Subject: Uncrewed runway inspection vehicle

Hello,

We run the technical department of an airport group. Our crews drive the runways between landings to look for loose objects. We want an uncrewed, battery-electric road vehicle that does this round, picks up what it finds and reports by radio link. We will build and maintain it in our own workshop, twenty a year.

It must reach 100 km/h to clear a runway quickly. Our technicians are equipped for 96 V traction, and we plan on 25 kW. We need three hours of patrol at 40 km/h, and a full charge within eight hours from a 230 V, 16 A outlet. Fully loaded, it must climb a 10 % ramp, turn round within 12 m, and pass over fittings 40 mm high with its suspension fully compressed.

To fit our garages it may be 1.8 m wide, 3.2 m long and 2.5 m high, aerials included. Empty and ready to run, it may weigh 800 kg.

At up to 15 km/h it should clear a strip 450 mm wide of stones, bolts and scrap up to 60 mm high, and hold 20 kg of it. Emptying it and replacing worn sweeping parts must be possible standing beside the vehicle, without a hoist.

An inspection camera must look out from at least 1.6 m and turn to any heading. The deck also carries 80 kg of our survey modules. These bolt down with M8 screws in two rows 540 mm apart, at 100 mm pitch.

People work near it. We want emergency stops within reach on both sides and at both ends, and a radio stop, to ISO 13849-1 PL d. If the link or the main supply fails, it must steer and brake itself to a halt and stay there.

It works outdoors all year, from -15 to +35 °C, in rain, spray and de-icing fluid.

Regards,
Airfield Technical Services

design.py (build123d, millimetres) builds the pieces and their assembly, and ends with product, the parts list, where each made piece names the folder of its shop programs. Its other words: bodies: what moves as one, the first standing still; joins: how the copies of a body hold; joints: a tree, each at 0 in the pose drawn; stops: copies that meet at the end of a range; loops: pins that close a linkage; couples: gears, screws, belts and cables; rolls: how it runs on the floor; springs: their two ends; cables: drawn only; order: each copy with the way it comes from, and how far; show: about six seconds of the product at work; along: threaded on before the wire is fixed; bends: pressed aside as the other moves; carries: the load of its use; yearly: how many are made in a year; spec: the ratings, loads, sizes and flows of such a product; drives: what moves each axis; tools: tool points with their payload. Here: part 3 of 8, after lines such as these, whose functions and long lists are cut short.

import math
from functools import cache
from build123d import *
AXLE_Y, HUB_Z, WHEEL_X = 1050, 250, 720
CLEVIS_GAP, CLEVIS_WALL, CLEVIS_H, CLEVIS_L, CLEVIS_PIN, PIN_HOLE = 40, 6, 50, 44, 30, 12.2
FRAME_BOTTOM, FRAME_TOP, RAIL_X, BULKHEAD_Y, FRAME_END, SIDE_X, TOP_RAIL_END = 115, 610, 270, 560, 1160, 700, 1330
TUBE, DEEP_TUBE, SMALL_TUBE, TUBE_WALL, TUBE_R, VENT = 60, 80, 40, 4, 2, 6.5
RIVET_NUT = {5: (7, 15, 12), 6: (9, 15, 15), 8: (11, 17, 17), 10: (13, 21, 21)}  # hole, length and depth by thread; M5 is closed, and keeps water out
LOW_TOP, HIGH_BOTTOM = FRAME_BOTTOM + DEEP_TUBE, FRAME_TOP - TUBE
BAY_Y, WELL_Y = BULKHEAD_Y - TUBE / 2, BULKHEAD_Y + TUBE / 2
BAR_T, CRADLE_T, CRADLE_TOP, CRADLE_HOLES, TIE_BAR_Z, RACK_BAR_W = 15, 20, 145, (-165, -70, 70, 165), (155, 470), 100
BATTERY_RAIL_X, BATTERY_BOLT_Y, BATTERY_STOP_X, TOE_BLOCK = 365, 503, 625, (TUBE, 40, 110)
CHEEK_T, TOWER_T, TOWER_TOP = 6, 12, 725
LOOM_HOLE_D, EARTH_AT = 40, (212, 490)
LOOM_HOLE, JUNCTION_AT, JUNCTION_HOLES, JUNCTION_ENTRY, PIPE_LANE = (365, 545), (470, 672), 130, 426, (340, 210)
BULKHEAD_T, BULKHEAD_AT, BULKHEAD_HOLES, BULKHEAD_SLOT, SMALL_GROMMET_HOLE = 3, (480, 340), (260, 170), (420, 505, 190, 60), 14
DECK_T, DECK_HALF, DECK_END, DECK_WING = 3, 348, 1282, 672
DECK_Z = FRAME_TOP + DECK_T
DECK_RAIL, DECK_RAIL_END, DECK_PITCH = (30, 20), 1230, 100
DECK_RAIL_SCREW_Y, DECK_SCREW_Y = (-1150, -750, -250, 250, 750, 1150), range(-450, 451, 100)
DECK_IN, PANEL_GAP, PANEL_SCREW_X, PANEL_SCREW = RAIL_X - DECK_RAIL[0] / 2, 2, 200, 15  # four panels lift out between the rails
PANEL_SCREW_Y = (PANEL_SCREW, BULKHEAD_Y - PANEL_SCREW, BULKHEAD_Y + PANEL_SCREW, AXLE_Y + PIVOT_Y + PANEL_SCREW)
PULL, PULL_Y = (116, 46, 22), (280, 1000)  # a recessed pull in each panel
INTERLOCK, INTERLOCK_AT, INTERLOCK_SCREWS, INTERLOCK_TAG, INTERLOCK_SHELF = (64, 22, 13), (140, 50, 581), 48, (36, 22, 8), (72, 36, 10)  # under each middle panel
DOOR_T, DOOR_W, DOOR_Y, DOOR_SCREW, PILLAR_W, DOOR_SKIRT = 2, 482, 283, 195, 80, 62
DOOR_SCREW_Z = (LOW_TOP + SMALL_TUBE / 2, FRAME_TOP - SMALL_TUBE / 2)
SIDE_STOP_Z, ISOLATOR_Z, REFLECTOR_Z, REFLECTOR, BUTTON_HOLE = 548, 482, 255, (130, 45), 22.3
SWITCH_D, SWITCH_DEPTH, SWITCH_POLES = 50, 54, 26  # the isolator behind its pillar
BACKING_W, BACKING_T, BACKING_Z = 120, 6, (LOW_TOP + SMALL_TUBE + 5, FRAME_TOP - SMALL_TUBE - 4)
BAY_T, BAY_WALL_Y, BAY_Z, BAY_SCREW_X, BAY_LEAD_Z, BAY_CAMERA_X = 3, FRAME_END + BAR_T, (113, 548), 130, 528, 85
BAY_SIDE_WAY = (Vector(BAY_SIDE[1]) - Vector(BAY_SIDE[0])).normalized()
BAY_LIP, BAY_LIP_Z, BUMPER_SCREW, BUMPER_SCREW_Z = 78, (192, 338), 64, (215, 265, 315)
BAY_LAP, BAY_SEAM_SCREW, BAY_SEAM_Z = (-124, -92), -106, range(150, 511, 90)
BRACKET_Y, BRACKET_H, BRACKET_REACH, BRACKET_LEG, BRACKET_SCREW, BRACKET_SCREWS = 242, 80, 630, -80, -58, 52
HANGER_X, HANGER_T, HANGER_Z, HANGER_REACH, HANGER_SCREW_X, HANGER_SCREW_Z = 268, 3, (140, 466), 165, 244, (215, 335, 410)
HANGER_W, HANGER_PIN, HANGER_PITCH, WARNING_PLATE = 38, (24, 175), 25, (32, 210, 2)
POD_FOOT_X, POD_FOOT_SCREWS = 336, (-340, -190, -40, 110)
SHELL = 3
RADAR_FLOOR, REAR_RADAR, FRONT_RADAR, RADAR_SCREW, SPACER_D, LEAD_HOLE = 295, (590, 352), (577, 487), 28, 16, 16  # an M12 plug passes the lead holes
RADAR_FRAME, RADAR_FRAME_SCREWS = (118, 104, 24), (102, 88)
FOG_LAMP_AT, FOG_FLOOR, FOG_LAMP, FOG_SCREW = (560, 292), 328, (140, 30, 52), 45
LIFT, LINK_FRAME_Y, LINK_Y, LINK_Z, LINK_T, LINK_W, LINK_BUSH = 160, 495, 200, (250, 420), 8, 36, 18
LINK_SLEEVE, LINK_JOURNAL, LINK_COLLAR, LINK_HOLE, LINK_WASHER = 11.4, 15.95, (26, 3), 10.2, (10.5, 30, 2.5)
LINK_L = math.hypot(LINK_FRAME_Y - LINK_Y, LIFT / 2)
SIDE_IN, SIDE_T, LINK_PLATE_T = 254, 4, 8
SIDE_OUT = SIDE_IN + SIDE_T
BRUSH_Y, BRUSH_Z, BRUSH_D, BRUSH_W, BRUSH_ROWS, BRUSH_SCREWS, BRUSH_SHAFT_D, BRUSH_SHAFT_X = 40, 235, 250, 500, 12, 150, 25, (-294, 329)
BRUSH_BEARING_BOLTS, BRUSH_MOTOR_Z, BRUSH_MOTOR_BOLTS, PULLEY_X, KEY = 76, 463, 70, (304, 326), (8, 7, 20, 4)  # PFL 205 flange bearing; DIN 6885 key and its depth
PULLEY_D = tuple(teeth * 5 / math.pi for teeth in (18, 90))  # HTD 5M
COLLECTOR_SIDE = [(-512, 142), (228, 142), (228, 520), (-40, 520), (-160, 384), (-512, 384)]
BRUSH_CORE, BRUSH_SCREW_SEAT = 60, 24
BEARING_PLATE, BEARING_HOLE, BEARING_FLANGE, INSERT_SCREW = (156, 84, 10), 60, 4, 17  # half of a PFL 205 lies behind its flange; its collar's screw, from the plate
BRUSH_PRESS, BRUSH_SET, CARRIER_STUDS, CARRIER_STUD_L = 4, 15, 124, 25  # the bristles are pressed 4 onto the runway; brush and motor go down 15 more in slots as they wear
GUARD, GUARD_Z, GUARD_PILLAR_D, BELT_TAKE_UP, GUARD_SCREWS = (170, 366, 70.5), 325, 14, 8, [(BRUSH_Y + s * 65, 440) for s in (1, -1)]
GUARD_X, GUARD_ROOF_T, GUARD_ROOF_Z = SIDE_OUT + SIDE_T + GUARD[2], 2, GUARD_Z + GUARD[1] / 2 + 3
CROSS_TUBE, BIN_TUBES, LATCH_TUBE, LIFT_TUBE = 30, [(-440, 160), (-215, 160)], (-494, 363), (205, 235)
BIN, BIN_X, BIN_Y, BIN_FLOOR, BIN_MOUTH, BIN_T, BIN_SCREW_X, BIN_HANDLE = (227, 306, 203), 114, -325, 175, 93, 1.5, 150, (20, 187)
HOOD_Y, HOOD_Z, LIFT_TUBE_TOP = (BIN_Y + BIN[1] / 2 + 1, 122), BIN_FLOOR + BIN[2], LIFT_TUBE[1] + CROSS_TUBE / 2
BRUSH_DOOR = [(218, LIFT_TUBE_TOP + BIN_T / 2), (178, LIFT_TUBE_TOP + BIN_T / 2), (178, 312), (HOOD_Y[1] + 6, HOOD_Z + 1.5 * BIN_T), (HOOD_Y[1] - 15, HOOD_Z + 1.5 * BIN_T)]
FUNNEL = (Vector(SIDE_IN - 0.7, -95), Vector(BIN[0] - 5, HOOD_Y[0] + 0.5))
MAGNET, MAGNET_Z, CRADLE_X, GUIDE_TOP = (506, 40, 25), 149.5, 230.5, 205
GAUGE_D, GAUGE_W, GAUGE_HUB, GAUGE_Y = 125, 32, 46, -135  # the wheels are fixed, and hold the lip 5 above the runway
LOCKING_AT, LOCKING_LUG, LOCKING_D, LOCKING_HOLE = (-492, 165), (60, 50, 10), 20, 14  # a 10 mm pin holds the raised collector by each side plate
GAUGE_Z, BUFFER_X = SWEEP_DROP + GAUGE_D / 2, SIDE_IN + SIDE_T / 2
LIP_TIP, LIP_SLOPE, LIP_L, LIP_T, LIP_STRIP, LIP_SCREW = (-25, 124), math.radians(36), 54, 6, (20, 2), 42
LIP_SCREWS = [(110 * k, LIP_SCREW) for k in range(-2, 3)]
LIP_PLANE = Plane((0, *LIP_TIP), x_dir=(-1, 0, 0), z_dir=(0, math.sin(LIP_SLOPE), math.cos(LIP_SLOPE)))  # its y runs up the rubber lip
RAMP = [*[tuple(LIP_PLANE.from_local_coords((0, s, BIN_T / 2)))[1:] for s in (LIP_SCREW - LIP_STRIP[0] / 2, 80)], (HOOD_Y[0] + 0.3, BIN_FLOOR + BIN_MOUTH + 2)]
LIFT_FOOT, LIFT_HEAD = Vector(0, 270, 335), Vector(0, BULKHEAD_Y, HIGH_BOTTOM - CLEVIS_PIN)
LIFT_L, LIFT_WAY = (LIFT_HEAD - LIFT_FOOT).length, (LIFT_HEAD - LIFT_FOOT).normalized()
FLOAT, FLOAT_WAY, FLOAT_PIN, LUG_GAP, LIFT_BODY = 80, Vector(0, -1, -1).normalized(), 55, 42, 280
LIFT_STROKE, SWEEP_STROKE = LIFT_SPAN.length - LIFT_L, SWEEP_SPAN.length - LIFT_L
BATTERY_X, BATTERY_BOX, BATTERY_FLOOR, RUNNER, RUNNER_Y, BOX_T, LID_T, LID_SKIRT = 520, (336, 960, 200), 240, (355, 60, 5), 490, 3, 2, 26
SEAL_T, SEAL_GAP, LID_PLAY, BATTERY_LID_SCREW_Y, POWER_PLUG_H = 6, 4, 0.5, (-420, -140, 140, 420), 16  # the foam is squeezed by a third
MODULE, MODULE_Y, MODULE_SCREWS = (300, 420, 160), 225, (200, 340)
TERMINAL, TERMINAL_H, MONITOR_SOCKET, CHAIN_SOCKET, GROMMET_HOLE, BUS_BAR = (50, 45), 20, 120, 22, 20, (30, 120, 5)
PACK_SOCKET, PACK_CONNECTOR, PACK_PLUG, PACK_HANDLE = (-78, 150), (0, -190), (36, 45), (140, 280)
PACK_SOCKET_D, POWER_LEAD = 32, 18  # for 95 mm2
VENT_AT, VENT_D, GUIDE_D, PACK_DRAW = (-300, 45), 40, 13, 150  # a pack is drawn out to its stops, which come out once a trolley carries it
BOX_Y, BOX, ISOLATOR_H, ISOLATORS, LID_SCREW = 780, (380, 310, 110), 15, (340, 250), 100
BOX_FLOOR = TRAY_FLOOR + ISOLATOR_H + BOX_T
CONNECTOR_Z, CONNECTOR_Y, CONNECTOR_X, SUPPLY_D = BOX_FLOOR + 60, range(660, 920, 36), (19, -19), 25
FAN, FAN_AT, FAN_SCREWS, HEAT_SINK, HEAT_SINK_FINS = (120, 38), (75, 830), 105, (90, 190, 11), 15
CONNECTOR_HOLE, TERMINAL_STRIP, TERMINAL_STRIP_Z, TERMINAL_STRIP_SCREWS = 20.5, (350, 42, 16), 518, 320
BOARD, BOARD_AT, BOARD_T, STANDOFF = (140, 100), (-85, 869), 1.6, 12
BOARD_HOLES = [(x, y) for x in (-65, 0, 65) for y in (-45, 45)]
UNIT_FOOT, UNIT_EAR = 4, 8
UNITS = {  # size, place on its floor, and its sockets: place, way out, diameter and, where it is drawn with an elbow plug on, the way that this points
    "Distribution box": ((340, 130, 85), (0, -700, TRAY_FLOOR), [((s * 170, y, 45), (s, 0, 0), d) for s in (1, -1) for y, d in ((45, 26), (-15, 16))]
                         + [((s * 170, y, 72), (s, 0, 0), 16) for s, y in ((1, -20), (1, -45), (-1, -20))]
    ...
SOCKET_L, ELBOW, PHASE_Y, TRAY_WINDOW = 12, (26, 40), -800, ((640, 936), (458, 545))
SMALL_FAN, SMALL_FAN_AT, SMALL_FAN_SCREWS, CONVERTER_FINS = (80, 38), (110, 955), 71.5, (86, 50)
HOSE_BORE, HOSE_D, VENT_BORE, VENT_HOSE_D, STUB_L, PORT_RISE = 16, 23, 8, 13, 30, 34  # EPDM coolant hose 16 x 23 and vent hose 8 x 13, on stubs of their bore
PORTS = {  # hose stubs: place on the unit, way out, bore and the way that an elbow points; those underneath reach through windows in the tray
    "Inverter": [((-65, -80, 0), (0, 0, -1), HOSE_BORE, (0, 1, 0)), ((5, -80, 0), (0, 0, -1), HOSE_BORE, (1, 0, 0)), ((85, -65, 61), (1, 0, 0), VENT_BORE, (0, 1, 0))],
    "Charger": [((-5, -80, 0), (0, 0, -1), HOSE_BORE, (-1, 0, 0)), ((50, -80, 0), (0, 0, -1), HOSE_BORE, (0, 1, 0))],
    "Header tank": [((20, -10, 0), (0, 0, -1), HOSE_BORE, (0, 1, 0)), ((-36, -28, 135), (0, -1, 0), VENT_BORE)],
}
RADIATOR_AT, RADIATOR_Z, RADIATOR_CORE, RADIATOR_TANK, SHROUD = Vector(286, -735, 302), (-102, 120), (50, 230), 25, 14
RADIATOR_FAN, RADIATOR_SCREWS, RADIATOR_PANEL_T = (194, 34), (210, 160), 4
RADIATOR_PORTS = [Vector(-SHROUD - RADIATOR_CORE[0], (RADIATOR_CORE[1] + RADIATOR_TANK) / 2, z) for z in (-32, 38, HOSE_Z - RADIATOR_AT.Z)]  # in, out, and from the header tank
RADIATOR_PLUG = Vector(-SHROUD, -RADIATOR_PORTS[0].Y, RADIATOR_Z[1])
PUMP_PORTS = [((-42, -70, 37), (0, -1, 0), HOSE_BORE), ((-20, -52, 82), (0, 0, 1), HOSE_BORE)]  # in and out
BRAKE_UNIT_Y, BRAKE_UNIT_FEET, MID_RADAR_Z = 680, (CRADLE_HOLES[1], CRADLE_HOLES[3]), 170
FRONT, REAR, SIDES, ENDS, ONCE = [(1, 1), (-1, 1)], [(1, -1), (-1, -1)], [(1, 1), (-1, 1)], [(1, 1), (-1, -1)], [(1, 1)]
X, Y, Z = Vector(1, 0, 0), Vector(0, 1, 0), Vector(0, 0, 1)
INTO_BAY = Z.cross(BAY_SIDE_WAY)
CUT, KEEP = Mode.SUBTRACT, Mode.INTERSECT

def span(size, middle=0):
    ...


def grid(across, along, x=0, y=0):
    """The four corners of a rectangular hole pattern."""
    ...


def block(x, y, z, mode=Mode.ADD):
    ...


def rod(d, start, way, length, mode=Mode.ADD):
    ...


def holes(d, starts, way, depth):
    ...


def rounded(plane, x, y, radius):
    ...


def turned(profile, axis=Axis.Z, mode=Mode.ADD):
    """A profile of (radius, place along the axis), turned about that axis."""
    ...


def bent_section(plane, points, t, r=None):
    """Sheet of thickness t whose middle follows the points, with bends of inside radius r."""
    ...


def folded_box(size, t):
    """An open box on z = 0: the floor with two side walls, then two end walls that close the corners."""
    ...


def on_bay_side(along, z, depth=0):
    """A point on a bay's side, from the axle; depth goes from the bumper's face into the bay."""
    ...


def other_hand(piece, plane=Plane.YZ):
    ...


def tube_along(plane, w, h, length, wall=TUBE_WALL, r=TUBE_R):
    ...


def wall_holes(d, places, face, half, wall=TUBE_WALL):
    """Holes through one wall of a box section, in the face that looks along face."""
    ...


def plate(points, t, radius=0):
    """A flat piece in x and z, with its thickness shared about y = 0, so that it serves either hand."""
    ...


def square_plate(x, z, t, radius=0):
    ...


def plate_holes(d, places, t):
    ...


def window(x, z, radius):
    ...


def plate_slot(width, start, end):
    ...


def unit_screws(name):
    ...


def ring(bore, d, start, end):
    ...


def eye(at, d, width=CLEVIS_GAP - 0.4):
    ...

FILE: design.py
def make_collector_side():
    with BuildPart() as part:
        plate(COLLECTOR_SIDE, SIDE_T, 12)
        window((BIN_TUBES[0][0] - 20, BIN_TUBES[1][0] + 15), (205, 335), 25)
        plate_slot(BRUSH_SHAFT_D + 3, (BRUSH_Y, BRUSH_Z), (BRUSH_Y, BRUSH_Z - BRUSH_SET))
        plate_holes(PIN_HOLE, [(GAUGE_Y, GAUGE_Z)], SIDE_T)
        plate_holes(LOCKING_HOLE, [LOCKING_AT], SIDE_T)
        middle = BRUSH_MOTOR_Z - BRUSH_SET / 2
        with BuildSketch(Plane.XZ):  # the motor slides to follow the brush and to tension the belt
            for d, places in ((50.5, [(BRUSH_Y, middle)]), (6.6, grid(BRUSH_MOTOR_BOLTS, BRUSH_MOTOR_BOLTS, BRUSH_Y, middle))):
                with Locations(*places):
                    SlotCenterToCenter(BRUSH_SET + BELT_TAKE_UP, d, rotation=90)
        extrude(amount=SIDE_T, both=True, mode=CUT)
        plate_holes(LINK_HOLE, [(LINK_Y, z + LIFT / 2) for z in LINK_Z], SIDE_T)
    return part.part


def make_brush_hood():
    with BuildPart() as part:
        square_plate(span(2 * SIDE_IN), HOOD_Y, BIN_T)
    return part.part


def make_brush_door():
    # The brush's four half shells are changed through it, from the deck; the shaft stays in its bearings
    with BuildPart() as part:
        extrude(bent_section(Plane.YZ, BRUSH_DOOR, BIN_T, 2), SIDE_IN - 2, both=True)
        block(span(LUG_GAP + 2 * CLEVIS_WALL + 12), span(CROSS_TUBE + 8, LIFT_TUBE[0]), span(10, LIFT_TUBE_TOP), CUT)
        holes(6.6, [(x, LIFT_TUBE[0], LIFT_TUBE_TOP) for x in span(2 * BIN_SCREW_X)], Z, BIN_T)
    return part.part


def make_funnel_cheek():
    # From the side plate to inside the bin's wall, between ramp and hood
    (y0, z0), (y1, z1) = RAMP[1:]
    low, high = (z0 + (end.Y - y0) * (z1 - z0) / (y1 - y0) + BIN_T + 0.1 for end in FUNNEL)
    length = (FUNNEL[1] - FUNNEL[0]).length
    with BuildPart() as part:
        plate([(0, low), (length, high), (length, HOOD_Z), (0, HOOD_Z)], BIN_T)
    return part.part


def make_gauge_wheel():
    with BuildPart() as part:
        r, half = GAUGE_D / 2, GAUGE_W / 2
        side = [(9.03, half + 2), (22, half + 2), (26, 5), (r - 18, 5), (r - 14, half), (r - 4, half), (r, half - 4)]
        turned([*side, *[(x, -z) for x, z in side[::-1]]])
    return part.part


def make_gauge_hub():
    with BuildPart() as part:
        half = [(9, GAUGE_W / 2 + 2.1), (14, GAUGE_W / 2 + 2.1), (14, GAUGE_HUB / 2), (6.05, GAUGE_HUB / 2)]
        turned([*[(r, -z) for r, z in half[::-1]], *half])
    return part.part


def make_locking_pin():
    # Drawn in one with its sleeve and knob, pulled back to its rest; let go, it comes 10 out of the sleeve
    r, t = LOCKING_D / 2, LOCKING_LUG[2]
    with BuildPart() as part:
        turned([(0, -t), (r - 1, -t), (r, 1 - t), (r, 0), (13, 0), (13, 8), (5, 8), (5, 18), (16, 18), (16, 38), (13, 41), (0, 41)])
    return part.part


def make_buffer():
    # The raised collector is drawn up against two of these
    with BuildPart() as part:
        rod(25, (0, 0, 0), Z, HIGH_BOTTOM - COLLECTOR_SIDE[2][1])
        rod(6, (0, 0, 0), -Z, 12)
    return part.part


def make_ramp():
    with BuildPart() as part:
        extrude(bent_section(Plane.YZ, RAMP, BIN_T, 2), SIDE_IN, both=True)
        holes(5.5, [LIP_PLANE.from_local_coords((x, y, 0)) for x, y in LIP_SCREWS], LIP_PLANE.z_dir, BIN_T)
    return part.part


def make_lip():
    with BuildPart() as part:
        extrude(rounded(Plane.XY, span(BRUSH_W), (0, LIP_L), 3), -LIP_T)
        holes(5.5, [(x, y, 0) for x, y in LIP_SCREWS], -Z, LIP_T)
    return part.part


def make_lip_strip():
    w, t = LIP_STRIP
    with BuildPart() as part:
        extrude(rounded(Plane.XY, span(BRUSH_W), span(w, LIP_SCREW), 3), t)
        holes(5.5, [(x, y, 0) for x, y in LIP_SCREWS], Z, t)
    return part.part


def make_cross_tube():
    with BuildPart() as part:
        tube_along(Plane.YZ, CROSS_TUBE, CROSS_TUBE, 2 * SIDE_IN, 3, 3)
        wall_holes(RIVET_NUT[6][0], [(x, 0, 0) for x in span(2 * BIN_SCREW_X)], Z, CROSS_TUBE / 2, 3)
    return part.part


def make_magnet_cradle():
    # It also guides the bins, which hold the magnet down; with them out it lifts free, and its sleeve pulls the scraps off
    with BuildPart() as part:
        square_plate((BIN_TUBES[0][0] + CROSS_TUBE / 2, BIN_TUBES[1][0] - CROSS_TUBE / 2), (COLLECTOR_SIDE[0][1], GUIDE_TOP), SIDE_T)
        block(span(MAGNET[1] + 1, BIN_Y), span(SIDE_T), (MAGNET_Z, GUIDE_TOP), CUT)
        chamfer(part.edges().filter_by(Axis.Y).group_by(Axis.Z)[-1], 8)
    return part.part


def make_lift_lug():
    pin, down = Vector(LIFT_FOOT.Y, LIFT_FOOT.Z), Vector(FLOAT_WAY.Y, FLOAT_WAY.Z)
    back, front = span(CROSS_TUBE - 6, LIFT_TUBE[0])
    nose = [tuple(pin - down * up + Z.cross(down) * across)[:2] for up, across in ((8, 18), (18, 8), (18, -8), (8, -18), (-FLOAT - 10, -18))]
    with BuildPart() as part:
        plate([(back, LIFT_TUBE_TOP), (front, LIFT_TUBE_TOP), *nose], CLEVIS_WALL)
        plate_slot(PIN_HOLE, pin + down * 0.1, pin + down * (FLOAT - 0.1))
    return part.part


def make_magnet_bar():
    l, w, h = MAGNET
    with BuildPart() as part:
        extrude(rounded(Plane.YZ, span(w), (0, h), 3), l / 2, both=True)
    return part.part


def make_bin():
    # its back, its floor and the low front under its mouth; two sides are welded on
    (w, l, h), floor = BIN, BIN_T / 2
    back, front = span(l - BIN_T)
    with BuildPart() as part:
        extrude(bent_section(Plane.YZ, [(back, h), (back, floor), (front, floor), (front, BIN_MOUTH)], BIN_T), w / 2 - BIN_T, both=True)
    return part.part


def make_bin_side():
    with BuildPart() as part:
        square_plate(span(BIN[1]), (0, BIN[2]), BIN_T, 2 * BIN_T)
    return part.part


def make_bin_handle():
    d, half = BIN_HANDLE[0], BIN[0] / 2 - BIN_T
    with BuildPart() as part:
        ring(d - 2 * BIN_T, d, -half, half)
        holes(3.5, [(0, 0, 0)], -X, d)
    return part.part


def make_bin_lid():
    with BuildPart() as part:
        square_plate(span(2 * BIN_X + BIN[0]), (LATCH_TUBE[0] - CROSS_TUBE / 2, BIN_Y + BIN[1] / 2), BIN_T, 3)
        plate_holes(6.6, [(x, LATCH_TUBE[0]) for x in span(2 * BIN_SCREW_X)], BIN_T)
    return part.part


def make_lift_link():
    with BuildPart() as part:
        with BuildSketch(Plane.XZ):
            with Locations((LINK_L / 2, 0)):
                SlotCenterToCenter(LINK_L, LINK_W)
        extrude(amount=LINK_T / 2, both=True)
        plate_holes(LINK_BUSH, [(0, 0), (LINK_L, 0)], LINK_T)
    return part.part


def make_link_bush():
    with BuildPart() as part:
        ring(16, LINK_BUSH + 0.04, *span(LINK_T))
    return part.part


def make_link_sleeve():
    # The screw clamps it on its wide collar, and the link turns on it under a washer
    (d, t), bore = LINK_COLLAR, LINK_HOLE / 2
    with BuildPart() as part:
        r = LINK_JOURNAL / 2
        turned([(bore, 0), (d / 2, 0), (d / 2, t), (r, t), (r, LINK_SLEEVE - 0.5), (r - 0.5, LINK_SLEEVE), (bore, LINK_SLEEVE)])
    return part.part


def make_float_pin():
    with BuildPart() as part:
        turned([(0, -16), (4.4, -16), (5, -15.4), (5, 0), (5.99, 0), (5.99, FLOAT_PIN), (9, FLOAT_PIN), (9, FLOAT_PIN + 9), (0, FLOAT_PIN + 9)])
        hex_socket(6, FLOAT_PIN + 9, 5)
    return part.part


def keyway_x():
    return sum(PULLEY_X) / 2


def make_brush_shaft():
    (a, b), r = BRUSH_SHAFT_X, BRUSH_SHAFT_D / 2
    with BuildPart() as part:
        turned([(0, a), (r - 1, a), (r, a + 1), (r, b - 1), (r - 1, b), (0, b)], Axis.X)
        with BuildSketch(Plane((keyway_x(), 0, r - KEY[3]))):
            SlotOverall(KEY[2], KEY[0])
        extrude(amount=KEY[1], mode=CUT)
        holes(6.2, [(x, 0, r) for middle in span(BRUSH_W / 2) for x in span(BRUSH_SCREWS, middle)], -Z, 2 * r)
    return part.part


def make_key():
    with BuildPart() as part:
        with BuildSketch():
            SlotOverall(KEY[2], KEY[0])
        extrude(amount=KEY[1])
    return part.part


def brush_shell():
    """Half the round of the roller, and half its length."""
    r = BRUSH_CORE / 2
    with BuildSketch(Plane.YZ) as section:
        Circle(r)
        with PolarLocations(0, BRUSH_ROWS, 180 / BRUSH_ROWS):
            Polygon((r - 5, -2), (BRUSH_D / 2 - 0.3, -7), (BRUSH_D / 2 - 0.3, 7), (r - 5, 2), align=None)
        Circle(BRUSH_SHAFT_D / 2, mode=CUT)
    extrude(section.sketch, BRUSH_W / 4 - 0.25, both=True)
    split(bisect_by=Plane.XY.offset(0.25))


def make_brush():
    with BuildPart() as part:
        brush_shell()
        holes(6, [(x, 0, 0) for x in span(BRUSH_SCREWS)], Z, BRUSH_CORE / 2 + 1)
    return part.part


def make_brush_half():
    # Its screws go through the shaft into the shell opposite
    with BuildPart() as part:
        brush_shell()
        for d, seat in ((6.6, 0), (10.5, BRUSH_SCREW_SEAT)):
            holes(d, [(x, 0, seat) for x in span(BRUSH_SCREWS)], Z, BRUSH_CORE / 2)
    return part.part


def make_flange_bearing():
    middle = BEARING_FLANGE / 2
    with BuildPart() as part:
        with BuildSketch():
            Circle(35.5)
            SlotCenterToCenter(BRUSH_BEARING_BOLTS, 19)
        extrude(amount=BEARING_FLANGE)
        turned([(0, middle - 9), (26, middle - 9), (28.5, 0), (28.5, BEARING_FLANGE), (26, middle + 9), (0, middle + 9)])  # the two shells, round the 52 mm outer ring
        holes(34.06, [(0, 0, middle - 9)], Z, 18)
        holes(40, [(0, 0, middle - 6)], Z, 12)
        holes(9, [(x, 0, 0) for x in span(BRUSH_BEARING_BOLTS)], Z, BEARING_FLANGE)
    return part.part


def make_bearing_insert():
    with BuildPart() as part:
        ring(BRUSH_SHAFT_D + 0.02, 34, BEARING_FLANGE / 2 - 7.5, BEARING_FLANGE / 2 + 19.5)
        ring(34, 39.94, *span(11.9, BEARING_FLANGE / 2))
        holes(5, [(0, 0, INSERT_SCREW)], X, 18)
    return part.part


def make_brush_motor():
    with BuildPart() as part:
        turned([(7.03, 3), (25, 3), (25, 0), (58, 0), (58, -14), (54, -14), (54, -180), (44, -194), (0, -194), (0, -176), (7.03, -176), (7.03, -160), (28, -160), (28, -24), (7.03, -24)])
        rod(18, (0, 0, -150), X, 54 + SOCKET_L)
        holes(56, [(0, 0, -160)], Z, 136)
        holes(6, [(x, y, 0) for x, y in grid(BRUSH_MOTOR_BOLTS, BRUSH_MOTOR_BOLTS)], -Z, 14)
    return part.part


def make_brush_rotor():
    end = PULLEY_X[1] - SIDE_IN
    with BuildPart() as part:
        turned([(0, -175), (7, -175), (7, -159.9), (27.5, -159.9), (27.5, -24.1), (7, -24.1), (7, end), (0, end)])
        block((6, 8), span(14), (end - 36, end), CUT)
    return part.part


def pulley(d, hub):
    """An HTD 5M pulley from z = 0 outward, with its hub below."""
    r, width = d / 2 - 0.6, PULLEY_X[1] - PULLEY_X[0]
    with BuildSketch(Plane.XY.offset(2)) as teeth:
        Circle(r)
        with PolarLocations(r - 0.5, round(d * math.pi / 5)):
            Circle(1.5, mode=CUT)
    extrude(teeth.sketch, width - 4)
    for z in (0, width - 2):
        rod(d + 5, (0, 0, z), Z, 2)
    rod(hub, (0, 0, 0), -Z, 12)


def make_motor_pulley():
    with BuildPart() as part:
        pulley(PULLEY_D[0], 28)
        with BuildSketch():
            Circle(7.01)
            with Locations((8.02, 0)):
                Rectangle(4, 14, mode=CUT)
        extrude(amount=30, both=True, mode=CUT)
        holes(4, [(14, 0, -6)], -X, 9)
    return part.part


def make_brush_pulley():
    with BuildPart() as part:
        pulley(PULLEY_D[1], 48)
        turned([(26, 7), (60, 7), (60, 30), (26, 30)], mode=CUT)
        Cylinder(12.51, 60, mode=CUT)
        block((0, 12.7 + KEY[1] - KEY[3]), span(KEY[0] + 0.04), span(60), CUT)
        holes(6, [(-24, 0, -6)], X, 13)
    return part.part


def make_belt():
    with BuildPart() as part:
        with BuildSketch(Plane.YZ):
            for grow, mode in ((2.2, Mode.ADD), (-0.6, CUT)):
                small, large, apart = PULLEY_D[0] / 2 + grow, PULLEY_D[1] / 2 + grow, BRUSH_MOTOR_Z - BRUSH_Z
                rise = (large - small) / apart
                run = math.sqrt(1 - rise**2)
                with BuildLine():
                    low = ThreePointArc((-large * run, large * rise), (0, -large), (large * run, large * rise))
                    high = ThreePointArc((small * run, apart + small * rise), (0, apart + small), (-small * run, apart + small * rise))
                    Line(low @ 1, high @ 0)
                    Line(high @ 1, low @ 0)
                make_face(mode=mode)
        extrude(amount=7.5, both=True)
    return part.part


def make_belt_guard():
    # It slides down from under its roof, with the vehicle over a pit
    w, l, h = GUARD
    with BuildPart() as part:
        folded_box(GUARD, BIN_T)
        block(span(w), (-l / 2, 2.5 * BIN_T - l / 2), (0, h), CUT)
        holes(6.6, [(y - BRUSH_Y, GUARD_Z - z, 0) for y, z in GUARD_SCREWS], Z, BIN_T)
    return part.part


def make_guard_roof():
    with BuildPart() as part:
        square_plate((SIDE_OUT, GUARD_X), span(GUARD[0], BRUSH_Y), GUARD_ROOF_T, 3)
    return part.part


def make_guard_pillar():
    with BuildPart() as part:
        rod(GUARD_PILLAR_D, (0, 0, 0), -Z, GUARD_X - BIN_T - SIDE_OUT)
        holes(6, [(0, 0, 0)], -Z, 16)
    return part.part


def make_lift_actuator():
    foot = LIFT_BODY - LIFT_STROKE - 20
    with BuildPart() as part:
        turned([(0, 10), (12, 10), (12, 42), (22, 42), (22, LIFT_BODY + 10), (11.04, LIFT_BODY + 10), (11.04, LIFT_BODY), (16, LIFT_BODY), (16, foot), (0, foot)])
        eye(0, 28)
        extrude(rounded(Plane.XY.offset(42), span(56), (-24, 82), 22), 38)  # gear case
        rod(54, (0, 54, 80), Z, 120)  # motor
    return part.part


def make_lift_rod():
    with BuildPart() as part:
        foot = LIFT_BODY - LIFT_STROKE - 20
        turned([(0, foot), (15.96, foot), (15.96, foot + 20), (11, foot + 20), (11, LIFT_L - 9), (0, LIFT_L - 9)])
        eye(LIFT_L, 26)
    return part.part


# ---------------------------------------------------------------- batteries and electrics, all
def lid_screws(size):
    """Place on the wall and way out of each: along a battery box's sides, and along the front and back of the electronics box."""
    w, l, h = size
    z = h - LID_SKIRT / 2 - 2
    if size == BATTERY_BOX:
        return [(Vector(s * w / 2, y, z), X * s) for s in (1, -1) for y in BATTERY_LID_SCREW_Y]
    return [(Vector(x, s * l / 2, z), Y * s) for s in (1, -1) for x in span(2 * LID_SCREW)]


def lid_top(size):
    return size[2] + SEAL_GAP + LID_T


def trough(size, plane, across, length):
    """The floor and the two walls that the lid is screwed to; two end plates are welded into it all round."""
    side, h = (across - BOX_T) / 2, size[2]
    extrude(bent_section(plane, [(-side, h), (-side, BOX_T / 2), (side, BOX_T / 2), (side, h)], BOX_T), length / 2, both=True)
    for place, way in lid_screws(size):
        holes(RIVET_NUT[5][0], [place], -way, BOX_T)

def trough_end(across, h):
    with BuildSketch(Plane.XZ) as sketch:
        with Locations((0, (h + BOX_T) / 2)):
            Rectangle(across - 2 * BOX_T, h - BOX_T)
        fillet(sketch.vertices().group_by(Axis.Y)[0], BOX_T)
    extrude(sketch.sketch, BOX_T / 2, both=True)


def lid(size):
    """Drawn upside down. Its skirt stiffens it against the seal, and is screwed to the walls; its open corners lie outside the seal."""
    (w, l, h), top, grow = size, lid_top(size), 2 * (LID_T + LID_PLAY)
    folded_box((w + grow, l + grow, top - h + LID_SKIRT), LID_T)
    for place, way in lid_screws(size):
        holes(5.5, [(place.X, place.Y, top - place.Z)], way, grow)


def lid_seal(size):
    w, l, _ = size
    with BuildSketch() as frame:
        RectangleRounded(w - 1, l - 1, 3)
        RectangleRounded(w - 24, l - 24, 3, mode=CUT)
    extrude(frame.sketch, SEAL_T)


def make_battery_box():
    with BuildPart() as part:
        trough(BATTERY_BOX, Plane.XZ, *BATTERY_BOX[:2])
        holes(VENT_D + 0.5, [(-BATTERY_BOX[0] / 2, *VENT_AT)], X, BOX_T)
        holes(9, [(x, y, 0) for s in (1, -1) for x, y in grid(*MODULE_SCREWS, 0, s * MODULE_Y)], Z, BOX_T)
    return part.part


def make_battery_end():
    with BuildPart() as part:
        trough_end(BATTERY_BOX[0], BATTERY_BOX[2])
    return part.part


def make_battery_vent():
    # It breathes through a membrane, and bursts into the collector's bay, which is open to the ground
    with BuildPart() as part:
        rod(VENT_D, (0, 0, 0), -Z, 10)
        hexagon(46, 0, 5)
        rod(44, (0, 0, 5), Z, 6)
        holes(VENT_D - 8, [(0, 0, 8)], -Z, 18)
    return part.part


def make_thin_nut(d, across):
    with BuildPart() as part:
        hexagon(across, 0, 5)
        holes(d, [(0, 0, 0)], Z, 5)
    return part.part


def make_pack_socket():
    # with its swivelling plug on
    (rise, reach), r = PACK_PLUG, PACK_SOCKET_D / 2
    with BuildPart() as part:
        turned([(0, -25), (10, -25), (10, -10), (r, -10), (r, 0), (r + 5, 0), (r + 5, 4), (r, 4), (r, rise + r), (0, rise + r)])
        rod(POWER_LEAD + 8, (0, 0, rise), X, reach)
    return part.part


def make_pack_handle():
    with BuildPart() as part:
        with BuildLine(Plane.YZ):
            FilletPolyline((-65, 0), (-65, 48), (65, 48), (65, 0), radius=18)
        with BuildSketch(Plane((0, -65, 0))):
            Circle(7)
        sweep()
    return part.part


def make_battery_guide():
    with BuildPart() as part:
        r, t = GUIDE_D / 2, RUNNER[2] + 0.15
        turned([(0, -13.5), (4.5, -13.5), (5, -13), (5, 0), (r, 0), (r, t), (10, t), (10, t + 4.6), (0, t + 4.6)])
        block(span(20), span(2.5), (t + 2.3, t + 4.6), CUT)
    return part.part


def pack_poles():
    return [(PACK_SOCKET[0], y) for y in span(2 * PACK_SOCKET[1])]


def make_battery_lid():
    with BuildPart() as part:
        lid(BATTERY_BOX)
        for d, places in ((PACK_SOCKET_D + 0.5, pack_poles()), (CONNECTOR_HOLE, [PACK_CONNECTOR])):
            holes(d, [(x, -y, 0) for x, y in places], Z, LID_T)
    return part.part


def make_battery_seal():
    with BuildPart() as part:
        lid_seal(BATTERY_BOX)
    return part.part


def make_battery_runner():
    w, l, t = RUNNER
    with BuildPart() as part:
        square_plate((SIDE_X - w, SIDE_X - 1), span(l, RUNNER_Y), t, 4)
        plate_holes(11, [(SIDE_X - SMALL_TUBE / 2, BATTERY_BOLT_Y)], t)
        for start, end in ((SIDE_X - w, BATTERY_RAIL_X), (BATTERY_STOP_X - PACK_DRAW, BATTERY_STOP_X)):  # a fork for the inner guide screw, and the way of the stop
            plate_slot(GUIDE_D + 1, (start, BATTERY_BOLT_Y), (end, BATTERY_BOLT_Y))
    return part.part


def make_battery_module():
    w, l, h = MODULE
    with BuildPart() as part:
        extrude(rounded(Plane.XY, span(w), span(l), 8), h)
        for k in range(-3, 4):  # cell rows
            block(span(w - 30), span(4, 40 * k + 45), (h - 2, h), CUT)
        for x in span(2 * TERMINAL[0]):
            rod(20, (x, TERMINAL[1] - MODULE_Y, h), Z, TERMINAL_H)
            holes(8, [(x, TERMINAL[1] - MODULE_Y, h + TERMINAL_H)], -Z, 14)
        for x in (0, CHAIN_SOCKET):
            rod(12, (x, MONITOR_SOCKET - MODULE_Y, h), Z, SOCKET_L)
        holes(8, [(x, y, 0) for x, y in grid(*MODULE_SCREWS)], Z, 16)
    return part.part


def make_bus_bar():
    w, l, t = BUS_BAR
    with BuildPart() as part:
        square_plate(span(w), span(l), t, 5)
        plate_holes(9, [(0, y) for y in span(2 * TERMINAL[1])], t)
    return part.part


def grommet(hole, grip, bore, flange):
    r, lip = hole / 2, 0.35 * flange
    turned([(bore / 2, -2), (r - 0.2, -2), (r + lip, 0), (r, 0), (r, grip), (r + flange, grip), (r + flange - 1, grip + flange), (bore / 2, grip + flange)])


def make_grommet():
    with BuildPart() as part:
        grommet(GROMMET_HOLE, BAY_T, 15, 3)
    return part.part


def make_loom_grommet():
    with BuildPart() as part:
        grommet(LOOM_HOLE_D, CHEEK_T, LOOM_HOLE_D - 5, 3)
    return part.part


def make_slot_grommet():
    *_, w, h = BULKHEAD_SLOT
    with BuildPart() as part:
        for grow, start, length, mode in ((0.7, -2, 2, Mode.ADD), (0, 0, BULKHEAD_T, Mode.ADD), (4, BULKHEAD_T, 3, Mode.ADD), (-2.5, -2, BULKHEAD_T + 5, CUT)):
            extrude(rounded(Plane.XY.offset(start), span(w + 2 * grow), span(h + 2 * grow), 20 + grow), length, mode=mode)
    return part.part


def make_power_plug():
    with BuildPart() as part:
        rod(8, (0, 0, 0), -Z, 11)
        hexagon(22, 0, POWER_PLUG_H)
    return part.part


def connector_places():
    """Place and way out of each connector in the ends of the electronics box, about the middle of its underside."""
    z = CONNECTOR_Z - BOX_FLOOR + BOX_T
    return [((s * BOX[0] / 2, y - BOX_Y, z), X * s) for s in (1, -1) for y in CONNECTOR_Y]


BOX_UNITS = ("Vision computer", "Vehicle controller", "Safety controller", "Router", "Position receiver")
REAR_UNITS = ("Distribution box", "Inverter", "Charger", "Header tank")


def standoffs():
    return [(BOARD_AT[0] + x, BOARD_AT[1] + y) for x, y in BOARD_HOLES]


def make_electronics_box():
    with BuildPart() as part:
        trough(BOX, Plane.YZ, BOX[1], BOX[0])
        holes(6.6, [(x, y, 0) for x, y in grid(*ISOLATORS)], Z, BOX_T)
        holes(RIVET_NUT[5][0], [(x, y - BOX_Y, 0) for name in BOX_UNITS for x, y, _ in unit_screws(name)], Z, BOX_T)
        holes(4.2, [(x, y - BOX_Y, 0) for x, y in standoffs()], Z, BOX_T)
        holes(SUPPLY_D + 0.5, [(x, BOX[1] / 2, CONNECTOR_Z - BOX_FLOOR + BOX_T) for x in CONNECTOR_X], -Y, BOX_T)
        holes(5.5, [(x, -BOX[1] / 2, TERMINAL_STRIP_Z - BOX_FLOOR + BOX_T) for x in span(TERMINAL_STRIP_SCREWS)], Y, BOX_T)
    return part.part


def make_electronics_end():
    with BuildPart() as part:
        trough_end(BOX[1], BOX[2])
        plate_holes(CONNECTOR_HOLE, [(y, z) for (x, y, z), _ in connector_places() if x > 0], BOX_T)
    return part.part


def make_heat_sink():
    # Under the vision computer, in the fan's stream: with the black box it sheds 8 W/K, so that 90 W raise the floor by 11 K
    w, l, h = HEAT_SINK
    with BuildPart() as part:
        block(span(w), span(l), (0, 3))
        with BuildSketch():
            with GridLocations((w - 2) / (HEAT_SINK_FINS - 1), 0, HEAT_SINK_FINS, 1):
                Rectangle(2, l)
        extrude(amount=h)
    return part.part


def fan_wheel(d, hub, h):
    """Hub, blades and guard of a fan that is h high; its rotor is drawn as part of it"""
    rod(hub, (0, 0, 4), Z, h - 4)
    with BuildSketch(Plane.XY.offset(14)) as blades:
        with PolarLocations((d + hub) / 4 - 3, 7):
            Rectangle((d - hub) / 2, d / 8, rotation=15)
    extrude(blades.sketch, 3)
    for across in range(hub + 12, d - 4, 14):
        ring(across - 3, across, h - 2, h)
    for size in ((d + 2, 3), (3, d + 2)):
        block(*map(span, size), (h - 2, h))


def make_fan(size, screws):
    w, h = size
    with BuildPart() as part:
        extrude(rounded(Plane.XY, span(w), span(w), 4), h)
        holes(w - 6, [(0, 0, 0)], Z, h)
        fan_wheel(w - 6, 2 * w // 5, h)
        holes(4, [(x, y, 0) for x, y in grid(screws, screws)], Z, 10)
    return part.part


def make_electronics_lid():
    with BuildPart() as part:
        lid(BOX)
    return part.part


def make_electronics_seal():
    with BuildPart() as part:
        lid_seal(BOX)
    return part.part


def make_isolator():
    with BuildPart() as part:
        turned([(0, -10), (3, -10), (3, 0), (10, 0), (10, ISOLATOR_H), (3, ISOLATOR_H), (3, 5), (0, 5)])
    return part.part


def make_connector(d=20):
    with BuildPart() as part:
        rod(d, (0, 0, 0), -Z, 10)
        hexagon(d + 6, 0, 5)
        rod(d + 2, (0, 0, 5), Z, 13)
    return part.part


def make_connector_nut():
    with BuildPart() as part:
        hexagon(24, 0, 4)
        holes(20, [(0, 0, 0)], Z, 4)
    return part.part


def make_terminal_strip():
    w, h, depth = TERMINAL_STRIP
    with BuildPart() as part:
        extrude(rounded(Plane.XY, span(w), span(h), 3), depth)
        holes(5, [(x, 0, 0) for x in span(TERMINAL_STRIP_SCREWS)], Z, 12)
    return part.part


def make_safety_board():
    with BuildPart() as part:
        extrude(rounded(Plane.XY, span(BOARD[0]), span(BOARD[1]), 3), BOARD_T)
        holes(3.2, [(x, y, 0) for x, y in BOARD_HOLES], Z, BOARD_T)
    return part.part


def port_tip(place, way, bore, elbow=None, rise=PORT_RISE):
    return Vector(place) + (Vector(way) * rise + Vector(elbow) * (bore / 2 + 4 + STUB_L) if elbow else Vector(way) * STUB_L)


def hose_port(place, way, bore, elbow=None, rise=PORT_RISE):
    """A beaded hose stub, DIN 3021, straight or on an elbow."""
    tip, back = port_tip(place, way, bore, elbow, rise), -Vector(elbow or way)
    if elbow:
        rod(bore + 8, place, way, rise + bore / 2 + 4)
    rod(bore, tip, back, STUB_L + bore / 2)
    rod(bore + 1.5, tip + back * 2, back, 3)


def make_unit(name):
    """A bought unit: a case on a foot with two ears, its sockets, and its fins or hose stubs."""
    (w, l, h), middle, sockets = UNITS[name]
    with BuildPart() as part:
        extrude(rounded(Plane.XY, span(w), span(l), 5), h)
        extrude(rounded(Plane.XY, span(w + 4 * UNIT_EAR), span(min(l, 60)), 5), UNIT_FOOT)
        for port in PORTS.get(name, []):
            hose_port(*port)
        if name == "Converter":  # upright fins over a fan of its own: with case and tray they shed 6.5 W/K, so that 140 W raise it by 22 K
            across, depth = CONVERTER_FINS
            with BuildSketch(Plane((SMALL_FAN_AT[0] - middle[0], -(l + depth) / 2, h))):
                with GridLocations((across - 2) / (HEAT_SINK_FINS - 1), 0, HEAT_SINK_FINS, 1):
                    Rectangle(2, depth)
            extrude(amount=UNIT_FOOT - h)
        elif name == "Vision computer":
            for k in range(-3, 4):
                block(span(w / 14, k * w / 8), span(l - 90), (h - 10, h), CUT)
        for place, way, d, *elbow in sockets:
            if elbow:
                rod(d + 4, place, way, ELBOW[0] + d / 2 + 2)
                rod(d, Vector(place) + Vector(way) * ELBOW[0], elbow[0], ELBOW[1])
            else:
                rod(d, place, way, SOCKET_L)
        holes(5.5, [(x, 0, 0) for x in span(w + 2 * UNIT_EAR)], Z, UNIT_FOOT)
    return part.part


def wall_frame():
    """The foot that pump and loudspeakers share on a bulkhead; x is up."""
    across, up = BULKHEAD_HOLES
    extrude(rounded(Plane.XY, span(up + 20), span(across + 20), 8), 3)
    block((up / 2 - 7, up / 2 + 10), span(24), (3, 21))  # socket
    holes(5.5, [(x, y, 0) for x, y in grid(up, across)], Z, 3)


def make_radiator():
    """z is outboard and y is up. Two passes, the lower one first."""
    # Its fan draws from the motor bay, which is open ahead and on the left, and blows out through the panel into the wheel well; the fan's guard keeps stones off the core.
    # 0.2 m3/s through 0.051 m2 give 120 W/K at a standstill: 3.4 kW bring the coolant in at 28 K over the air, and 10 l/min take it to the inverter at 23 K over.
    (t, w), (d, h), own = RADIATOR_CORE, RADIATOR_FAN, lambda v: Vector(v.Y, v.Z, v.X)
    with BuildPart() as part:
        block(span(w + 2 * RADIATOR_TANK), RADIATOR_Z, (-SHROUD - t, 0))
        block(span(w), (RADIATOR_Z[0] + 3, RADIATOR_Z[1] - 3), (-SHROUD, -2), CUT)
        with BuildSketch(Plane((0, sum(RADIATOR_Z) / 2, -SHROUD))):
            with GridLocations(0, 12, 1, 18):
                Rectangle(w, 9)
        extrude(amount=-t, mode=CUT)  # the fins between the tubes are left out
        for x, y in grid(*RADIATOR_SCREWS):
            rod(14, (x, y, 0), -Z, SHROUD)
        holes(6, [(x, y, 0) for x, y in grid(*RADIATOR_SCREWS)], -Z, SHROUD)
        rod(d, (0, 0, 0), Z, h)
        holes(d - 6, [(0, 0, h)], -Z, h + 2)
        fan_wheel(d - 6, 70, h)
        for port in RADIATOR_PORTS:
            hose_port(own(port), -Z, HOSE_BORE)
        rod(16, own(RADIATOR_PLUG), Y, SOCKET_L)
    return part.part


def make_pump():
    with BuildPart() as part:
        wall_frame()
        rod(70, PUMP_PORTS[0][0], Y, 140)
        rod(24, PUMP_PORTS[1][0], -Z, 45)
        for port in PUMP_PORTS:
            hose_port(*port)
    return part.part


def make_loudspeaker():
    with BuildPart() as part:
        wall_frame()
        turned([(0, 3), (45, 3), (45, 45), (32, 52), (48, 95), (80, 130), (76, 130), (44, 96), (22, 60), (18, 105), (0, 115)])
    return part.part


def junction_sockets():
    return [(x, z) for z in (10, -10) for x in (-39, -13, 13, 39)]


def make_junction_block():
    with BuildPart() as part:
        extrude(rounded(Plane.XY, span(JUNCTION_HOLES + 14), span(44), 5), 14)
        for x, y in junction_sockets():
            rod(13, (x, y, 14), Z, 8)
        holes(5.5, [(x, 0, 0) for x in span(JUNCTION_HOLES)], Z, 14)
    return part.part


# ---------------------------------------------------------------- deck, doors and bays
def make_deck_side():
    half = [(DECK_IN, DECK_END), (DECK_HALF, DECK_END), (DECK_HALF, DECK_WING), (SIDE_X - 20, DECK_WING), (SIDE_X - 2, WELL_Y)]
    with BuildPart() as part:
        plate([*half, *[(x, -y) for x, y in half[::-1]]], DECK_T, 4)
        plate_holes(RIVET_NUT[5][0], [(POD_FOOT_X, s * (AXLE_Y + y)) for y in POD_FOOT_SCREWS for s in (1, -1)], DECK_T)
        plate_holes(6.6, [(x, y) for x, row in ((RAIL_X, DECK_RAIL_SCREW_Y), (SIDE_X - SMALL_TUBE / 2, DECK_SCREW_Y)) for y in row], DECK_T)
    return part.part


def deck_panel(start, end, screws, pull):
    square_plate(span(2 * (DECK_IN - PANEL_GAP)), (start, end), DECK_T, 4)
    plate_holes(7, [(x, y) for x in span(2 * PANEL_SCREW_X) for y in screws], DECK_T)
    window(span(PULL[0] + 0.4), span(PULL[1] + 0.4, pull), 8)


def make_middle_panel():
    # over the bins, and over the brush door
    with BuildPart() as part:
        deck_panel(PANEL_GAP / 2, BULKHEAD_Y - PANEL_GAP / 2, PANEL_SCREW_Y[:2], PULL_Y[0])
    return part.part


def make_end_panel():
    # over each tray of electrics
    with BuildPart() as part:
        deck_panel(BULKHEAD_Y + PANEL_GAP / 2, DECK_END, PANEL_SCREW_Y[2:], PULL_Y[1])
    return part.part


def make_switch_shelf():
    (w, l, t), (x, y, _) = INTERLOCK_SHELF, INTERLOCK_AT
    with BuildPart() as part:
        square_plate(span(w, x), (TUBE / 2, TUBE / 2 + l), t)
        plate_holes(5, [(a, y) for a in span(INTERLOCK_SCREWS, x)], t)
    return part.part


def make_guard_switch():
    w, l, h = INTERLOCK
    with BuildPart() as part:
        extrude(rounded(Plane.XY, span(w), span(l), 3), h)
        holes(5.5, [(x, 0, 0) for x in span(INTERLOCK_SCREWS)], Z, h)
    return part.part


def make_guard_tag():
    w, l, h = INTERLOCK_TAG
    with BuildPart() as part:
        extrude(rounded(Plane.XY, span(w), span(l), 3), h)
    return part.part


def make_panel_pull():
    w, l, depth = PULL
    with BuildPart() as part:
        extrude(rounded(Plane.XY, span(w), span(l), 8), -depth)
        extrude(rounded(Plane.XY, span(w - 4), span(l - 4), 6), 2 - depth, mode=CUT)
        extrude(rounded(Plane.XY, span(w + 16), span(l + 16), 12), 2)
        extrude(rounded(Plane.XY, span(w - 6), (3 - l / 2, l / 2 - 15), 5), 2, mode=CUT)  # the fingers hook under what is left
    return part.part


def make_deck_rail():
    w, h = DECK_RAIL
    with BuildPart() as part:
        extrude(rounded(Plane.XZ, span(w), span(h), 2), DECK_RAIL_END, both=True)
        count = DECK_RAIL_END // DECK_PITCH
        holes(8, [(0, DECK_PITCH * k, h / 2) for k in range(-count, count + 1)], -Z, h)  # M8 for deck modules
        with Locations(*[(0, y, h / 2) for y in DECK_RAIL_SCREW_Y]):
            CounterSinkHole(3.3, 6.72, h, 90)
    return part.part


def side_panel(width):
    x = SIDE_X + DOOR_T / 2
    knee = LOW_TOP - 7
    extrude(bent_section(Plane.XZ, [(x, DECK_Z), (x, knee), (x - DOOR_SKIRT, knee - DOOR_SKIRT)], DOOR_T), width / 2, both=True)


def make_door():
    with BuildPart() as part:
        side_panel(DOOR_W)
        holes(9, [(SIDE_X, y, z) for y in span(2 * DOOR_SCREW) for z in DOOR_SCREW_Z], X, DOOR_T)
    return part.part


def make_pillar():
    with BuildPart() as part:
        side_panel(PILLAR_W)
        holes(9, [(SIDE_X, 0, z) for z in DOOR_SCREW_Z], X, DOOR_T)
        holes(BUTTON_HOLE, [(SIDE_X, 0, SIDE_STOP_Z)], X, DOOR_T)
        holes(SWITCH_D + 0.5, [(SIDE_X, 0, ISOLATOR_Z)], X, DOOR_T)
    return part.part


def make_pillar_backing():
    # It carries the isolator and the stop button from sill to side rail, in the 9 mm that the battery leaves, and lies behind the doors' edges
    with BuildPart() as part:
        square_plate(span(BACKING_W), BACKING_Z, BACKING_T, 6)
        plate_holes(BUTTON_HOLE + 0.5, [(0, SIDE_STOP_Z)], BACKING_T)
        plate_holes(SWITCH_D + 1, [(0, ISOLATOR_Z)], BACKING_T)
    return part.part


def make_reflector():
    with BuildPart() as part:
        extrude(rounded(Plane.XY, span(REFLECTOR[1]), span(REFLECTOR[0]), 5), 6)
        chamfer(part.edges().group_by(Axis.Z)[-1], 2)
    return part.part


def bay_side_at(y, depth):
    """Where a line along a bay's side reaches this distance from the axle."""
    return on_bay_side((y - on_bay_side(0, 0, depth).Y) / BAY_SIDE_WAY.Y, 0, depth)


def bay_wall():
    """The back wall, with a flange behind each slanted side."""
    low, high = BAY_Z
    half = [tuple(point + Y * AXLE_Y)[:2] for point in (bay_side_at(BAY_WALL_Y - AXLE_Y + BAY_T / 2, -BAY_T / 2), on_bay_side(BAY_LAP[1], 0, -BAY_T / 2))]
    extrude(bent_section(Plane.XY.offset(low), [*[(-x, y) for x, y in half[::-1]], *half], BAY_T), high - low)
    for signs in SIDES:
        holes(RIVET_NUT[5][0], [flipped(on_bay_side(BAY_SEAM_SCREW, z), signs) + Y * AXLE_Y for z in BAY_SEAM_Z], flipped(-INTO_BAY, signs), BAY_T)
    holes(6.6, [(x, BAY_WALL_Y, z) for x in span(2 * BAY_SCREW_X) for z in TIE_BAR_Z], Y, BAY_T)
    holes(RIVET_NUT[5][0], [(x, BAY_WALL_Y, z) for x in span(2 * HANGER_SCREW_X) for z in HANGER_SCREW_Z], Y, BAY_T)


def bay_side(radar):
    """A slanted side of a bay, with the lip that the bumper is screwed to."""
    (low, high), (lip_low, lip_high), back = BAY_Z, BAY_LIP_Z, BAY_LAP[0]
    plate([(back, low), (-60, low), (40, lip_low), (BAY_LIP, lip_low), (BAY_LIP, lip_high), (22, lip_high), (-20, lip_high + 56), (-20, high), (back, high)], BAY_T, 2)
    plate_holes(5.5, [(along, z) for along, row in ((BAY_SEAM_SCREW, BAY_SEAM_Z), (BUMPER_SCREW, BUMPER_SCREW_Z), (BRACKET_SCREW, span(BRACKET_SCREWS, radar[1]))) for z in row], BAY_T)


def make_front_bay_side():
    with BuildPart() as part:
        bay_side(FRONT_RADAR)
    return part.part


def make_rear_bay_side():
    with BuildPart() as part:
        bay_side(REAR_RADAR)
    return part.part


def make_radar_bracket():
    # z is toward the end of the vehicle; the two sets of holes serve front and rear
    own = lambda v: Vector(v.X, -v.Z, v.Y)
    knee = bay_side_at(BRACKET_Y + BAY_T / 2, -BAY_T / 2)
    with BuildPart() as part:
        extrude(bent_section(Plane.XZ, [tuple(on_bay_side(BRACKET_LEG, 0, -BAY_T / 2))[:2], (knee.X, knee.Y), (BRACKET_REACH, knee.Y)], BAY_T), BRACKET_H / 2, both=True)
        holes(RIVET_NUT[5][0], [own(on_bay_side(BRACKET_SCREW, z)) for z in span(BRACKET_SCREWS)], own(-INTO_BAY), BAY_T)
        holes(6.6, [(x, 0, BRACKET_Y) for middle, _ in (FRONT_RADAR, REAR_RADAR) for x in span(2 * RADAR_SCREW, middle)], Z, BAY_T)
        with BuildSketch(Plane.XY.offset(BRACKET_Y)):
            with Locations(((FRONT_RADAR[0] + REAR_RADAR[0]) / 2, 0)):
                SlotCenterToCenter(REAR_RADAR[0] - FRONT_RADAR[0], LEAD_HOLE)
        extrude(amount=BAY_T, mode=CUT)
    return part.part


def make_rear_bay_wall():
    with BuildPart() as part:
        bay_wall()
    return part.part


def make_front_bay_wall():
    with BuildPart() as part:
        bay_wall()
        holes(6.6, [(x, BAY_WALL_Y, MID_RADAR_Z) for x in span(2 * RADAR_SCREW)], Y, BAY_T)
        holes(GROMMET_HOLE, [(0, BAY_WALL_Y, BAY_LEAD_Z)], Y, BAY_T)
        holes(17, [(BAY_CAMERA_X, BAY_WALL_Y, MID_RADAR_Z)], Y, BAY_T)
    return part.part


@cache
def make_hanger_rail_a():
    # y is measured from the face of the bay wall
    t, (low, high), (pin_y, pin_z) = HANGER_T, HANGER_Z, HANGER_PIN
    with BuildPart() as part:
        extrude(bent_section(Plane.XY.offset(low), [(HANGER_SCREW_X - 16, t / 2), (HANGER_X - t / 2, t / 2), (HANGER_X - t / 2, HANGER_W)], t, 4), high - low)
        block((HANGER_X - t, HANGER_X), (HANGER_W, HANGER_REACH), (high - 30, high))
        upright = [(HANGER_X, pin_y, z) for z in range(pin_z, high - 30, HANGER_PITCH)]
        level = [(HANGER_X, y, high - 15) for y in range(pin_y, HANGER_REACH - 10, HANGER_PITCH)]
        holes(8, upright + level, -X, t)
        holes(5.5, [(HANGER_SCREW_X, 0, z) for z in HANGER_SCREW_Z], Y, t)
    return part.part


def make_hanger_rail_b():
    return other_hand(make_hanger_rail_a())


def make_linch_pin():
    with BuildPart() as part:
        rod(8, (0, 0, 0), -Z, 18)
        rod(13, (0, 0, 0), Z, 6)
        rod(5, (0, 0, 3), X, 21)
        with Locations(Plane((20, 0, -1.5), z_dir=X)):
            Torus(17, 2.2)
        rod(4, (20, 0, 3), Z, 12)
    return part.part


def make_warning_plate():
    w, h, t = WARNING_PLATE
    with BuildPart() as part:
        square_plate(span(w), (HANGER_Z[0], HANGER_Z[0] + h), t, 3)
        plate_holes(5.5, [(0, z) for z in HANGER_SCREW_Z[:2]], t)
    return part.part


def spacer_length():
    return RADAR_FLOOR - SHELL - BRACKET_Y - BAY_T


def make_bumper_spacer():
    with BuildPart() as part:
        ring(6.6, SPACER_D, 0, spacer_length())
    return part.part


def radar(height):
    extrude(rounded(Plane.XY, span(height), span(84), 11), 30)
    holes(6, [(0, y, 0) for y in span(2 * RADAR_SCREW)], Z, 16)


def make_rear_radar():
    with BuildPart() as part:
        radar(84)
        fillet(part.edges().group_by(Axis.Z)[-1], 5)
    return part.part


def make_front_radar():
    with BuildPart() as part:
        radar(100)
        fillet(part.edges().group_by(Axis.Z)[-1], 5)
    return part.part


def make_radar_frame():
    h, w, depth = RADAR_FRAME
    with BuildPart() as part:
        with BuildSketch() as frame:
            Rectangle(h, w)
            chamfer(frame.vertices(), 8)
            RectangleRounded(101, 85, 11.5, mode=CUT)
        extrude(amount=depth)
        chamfer([edge for face in part.faces().filter_by(Plane.XY) for edge in face.outer_wire().edges()], 2)
        holes(3.4, [(x, y, 0) for x, y in grid(*RADAR_FRAME_SCREWS)], Z, depth)
    return part.part


def make_bay_camera():
    with BuildPart() as part:
        turned([(0, 0), (15, 0), (15, 22), (13, 24), (8, 24), (8, 22), (0, 23)])
        stem()
    return part.part


def make_fog_lamp():
    w, depth, h = FOG_LAMP
    with BuildPart() as part:
        extrude(rounded(Plane.XY, span(h), span(w), 7), depth)
        with BuildSketch(Plane.XY.offset(depth)):
            with GridLocations(19, 21, 2, 6):
                RectangleRounded(17, 19, 3)
        extrude(amount=-3, mode=CUT)
        holes(5, [(0, y, 0) for y in span(2 * FOG_SCREW)], Z, 12)
        for s in (1, -1):  # the heads of its two aiming screws
            rod(12, (0, s * w / 2, depth / 2), Y * s, 5)
    return part.part
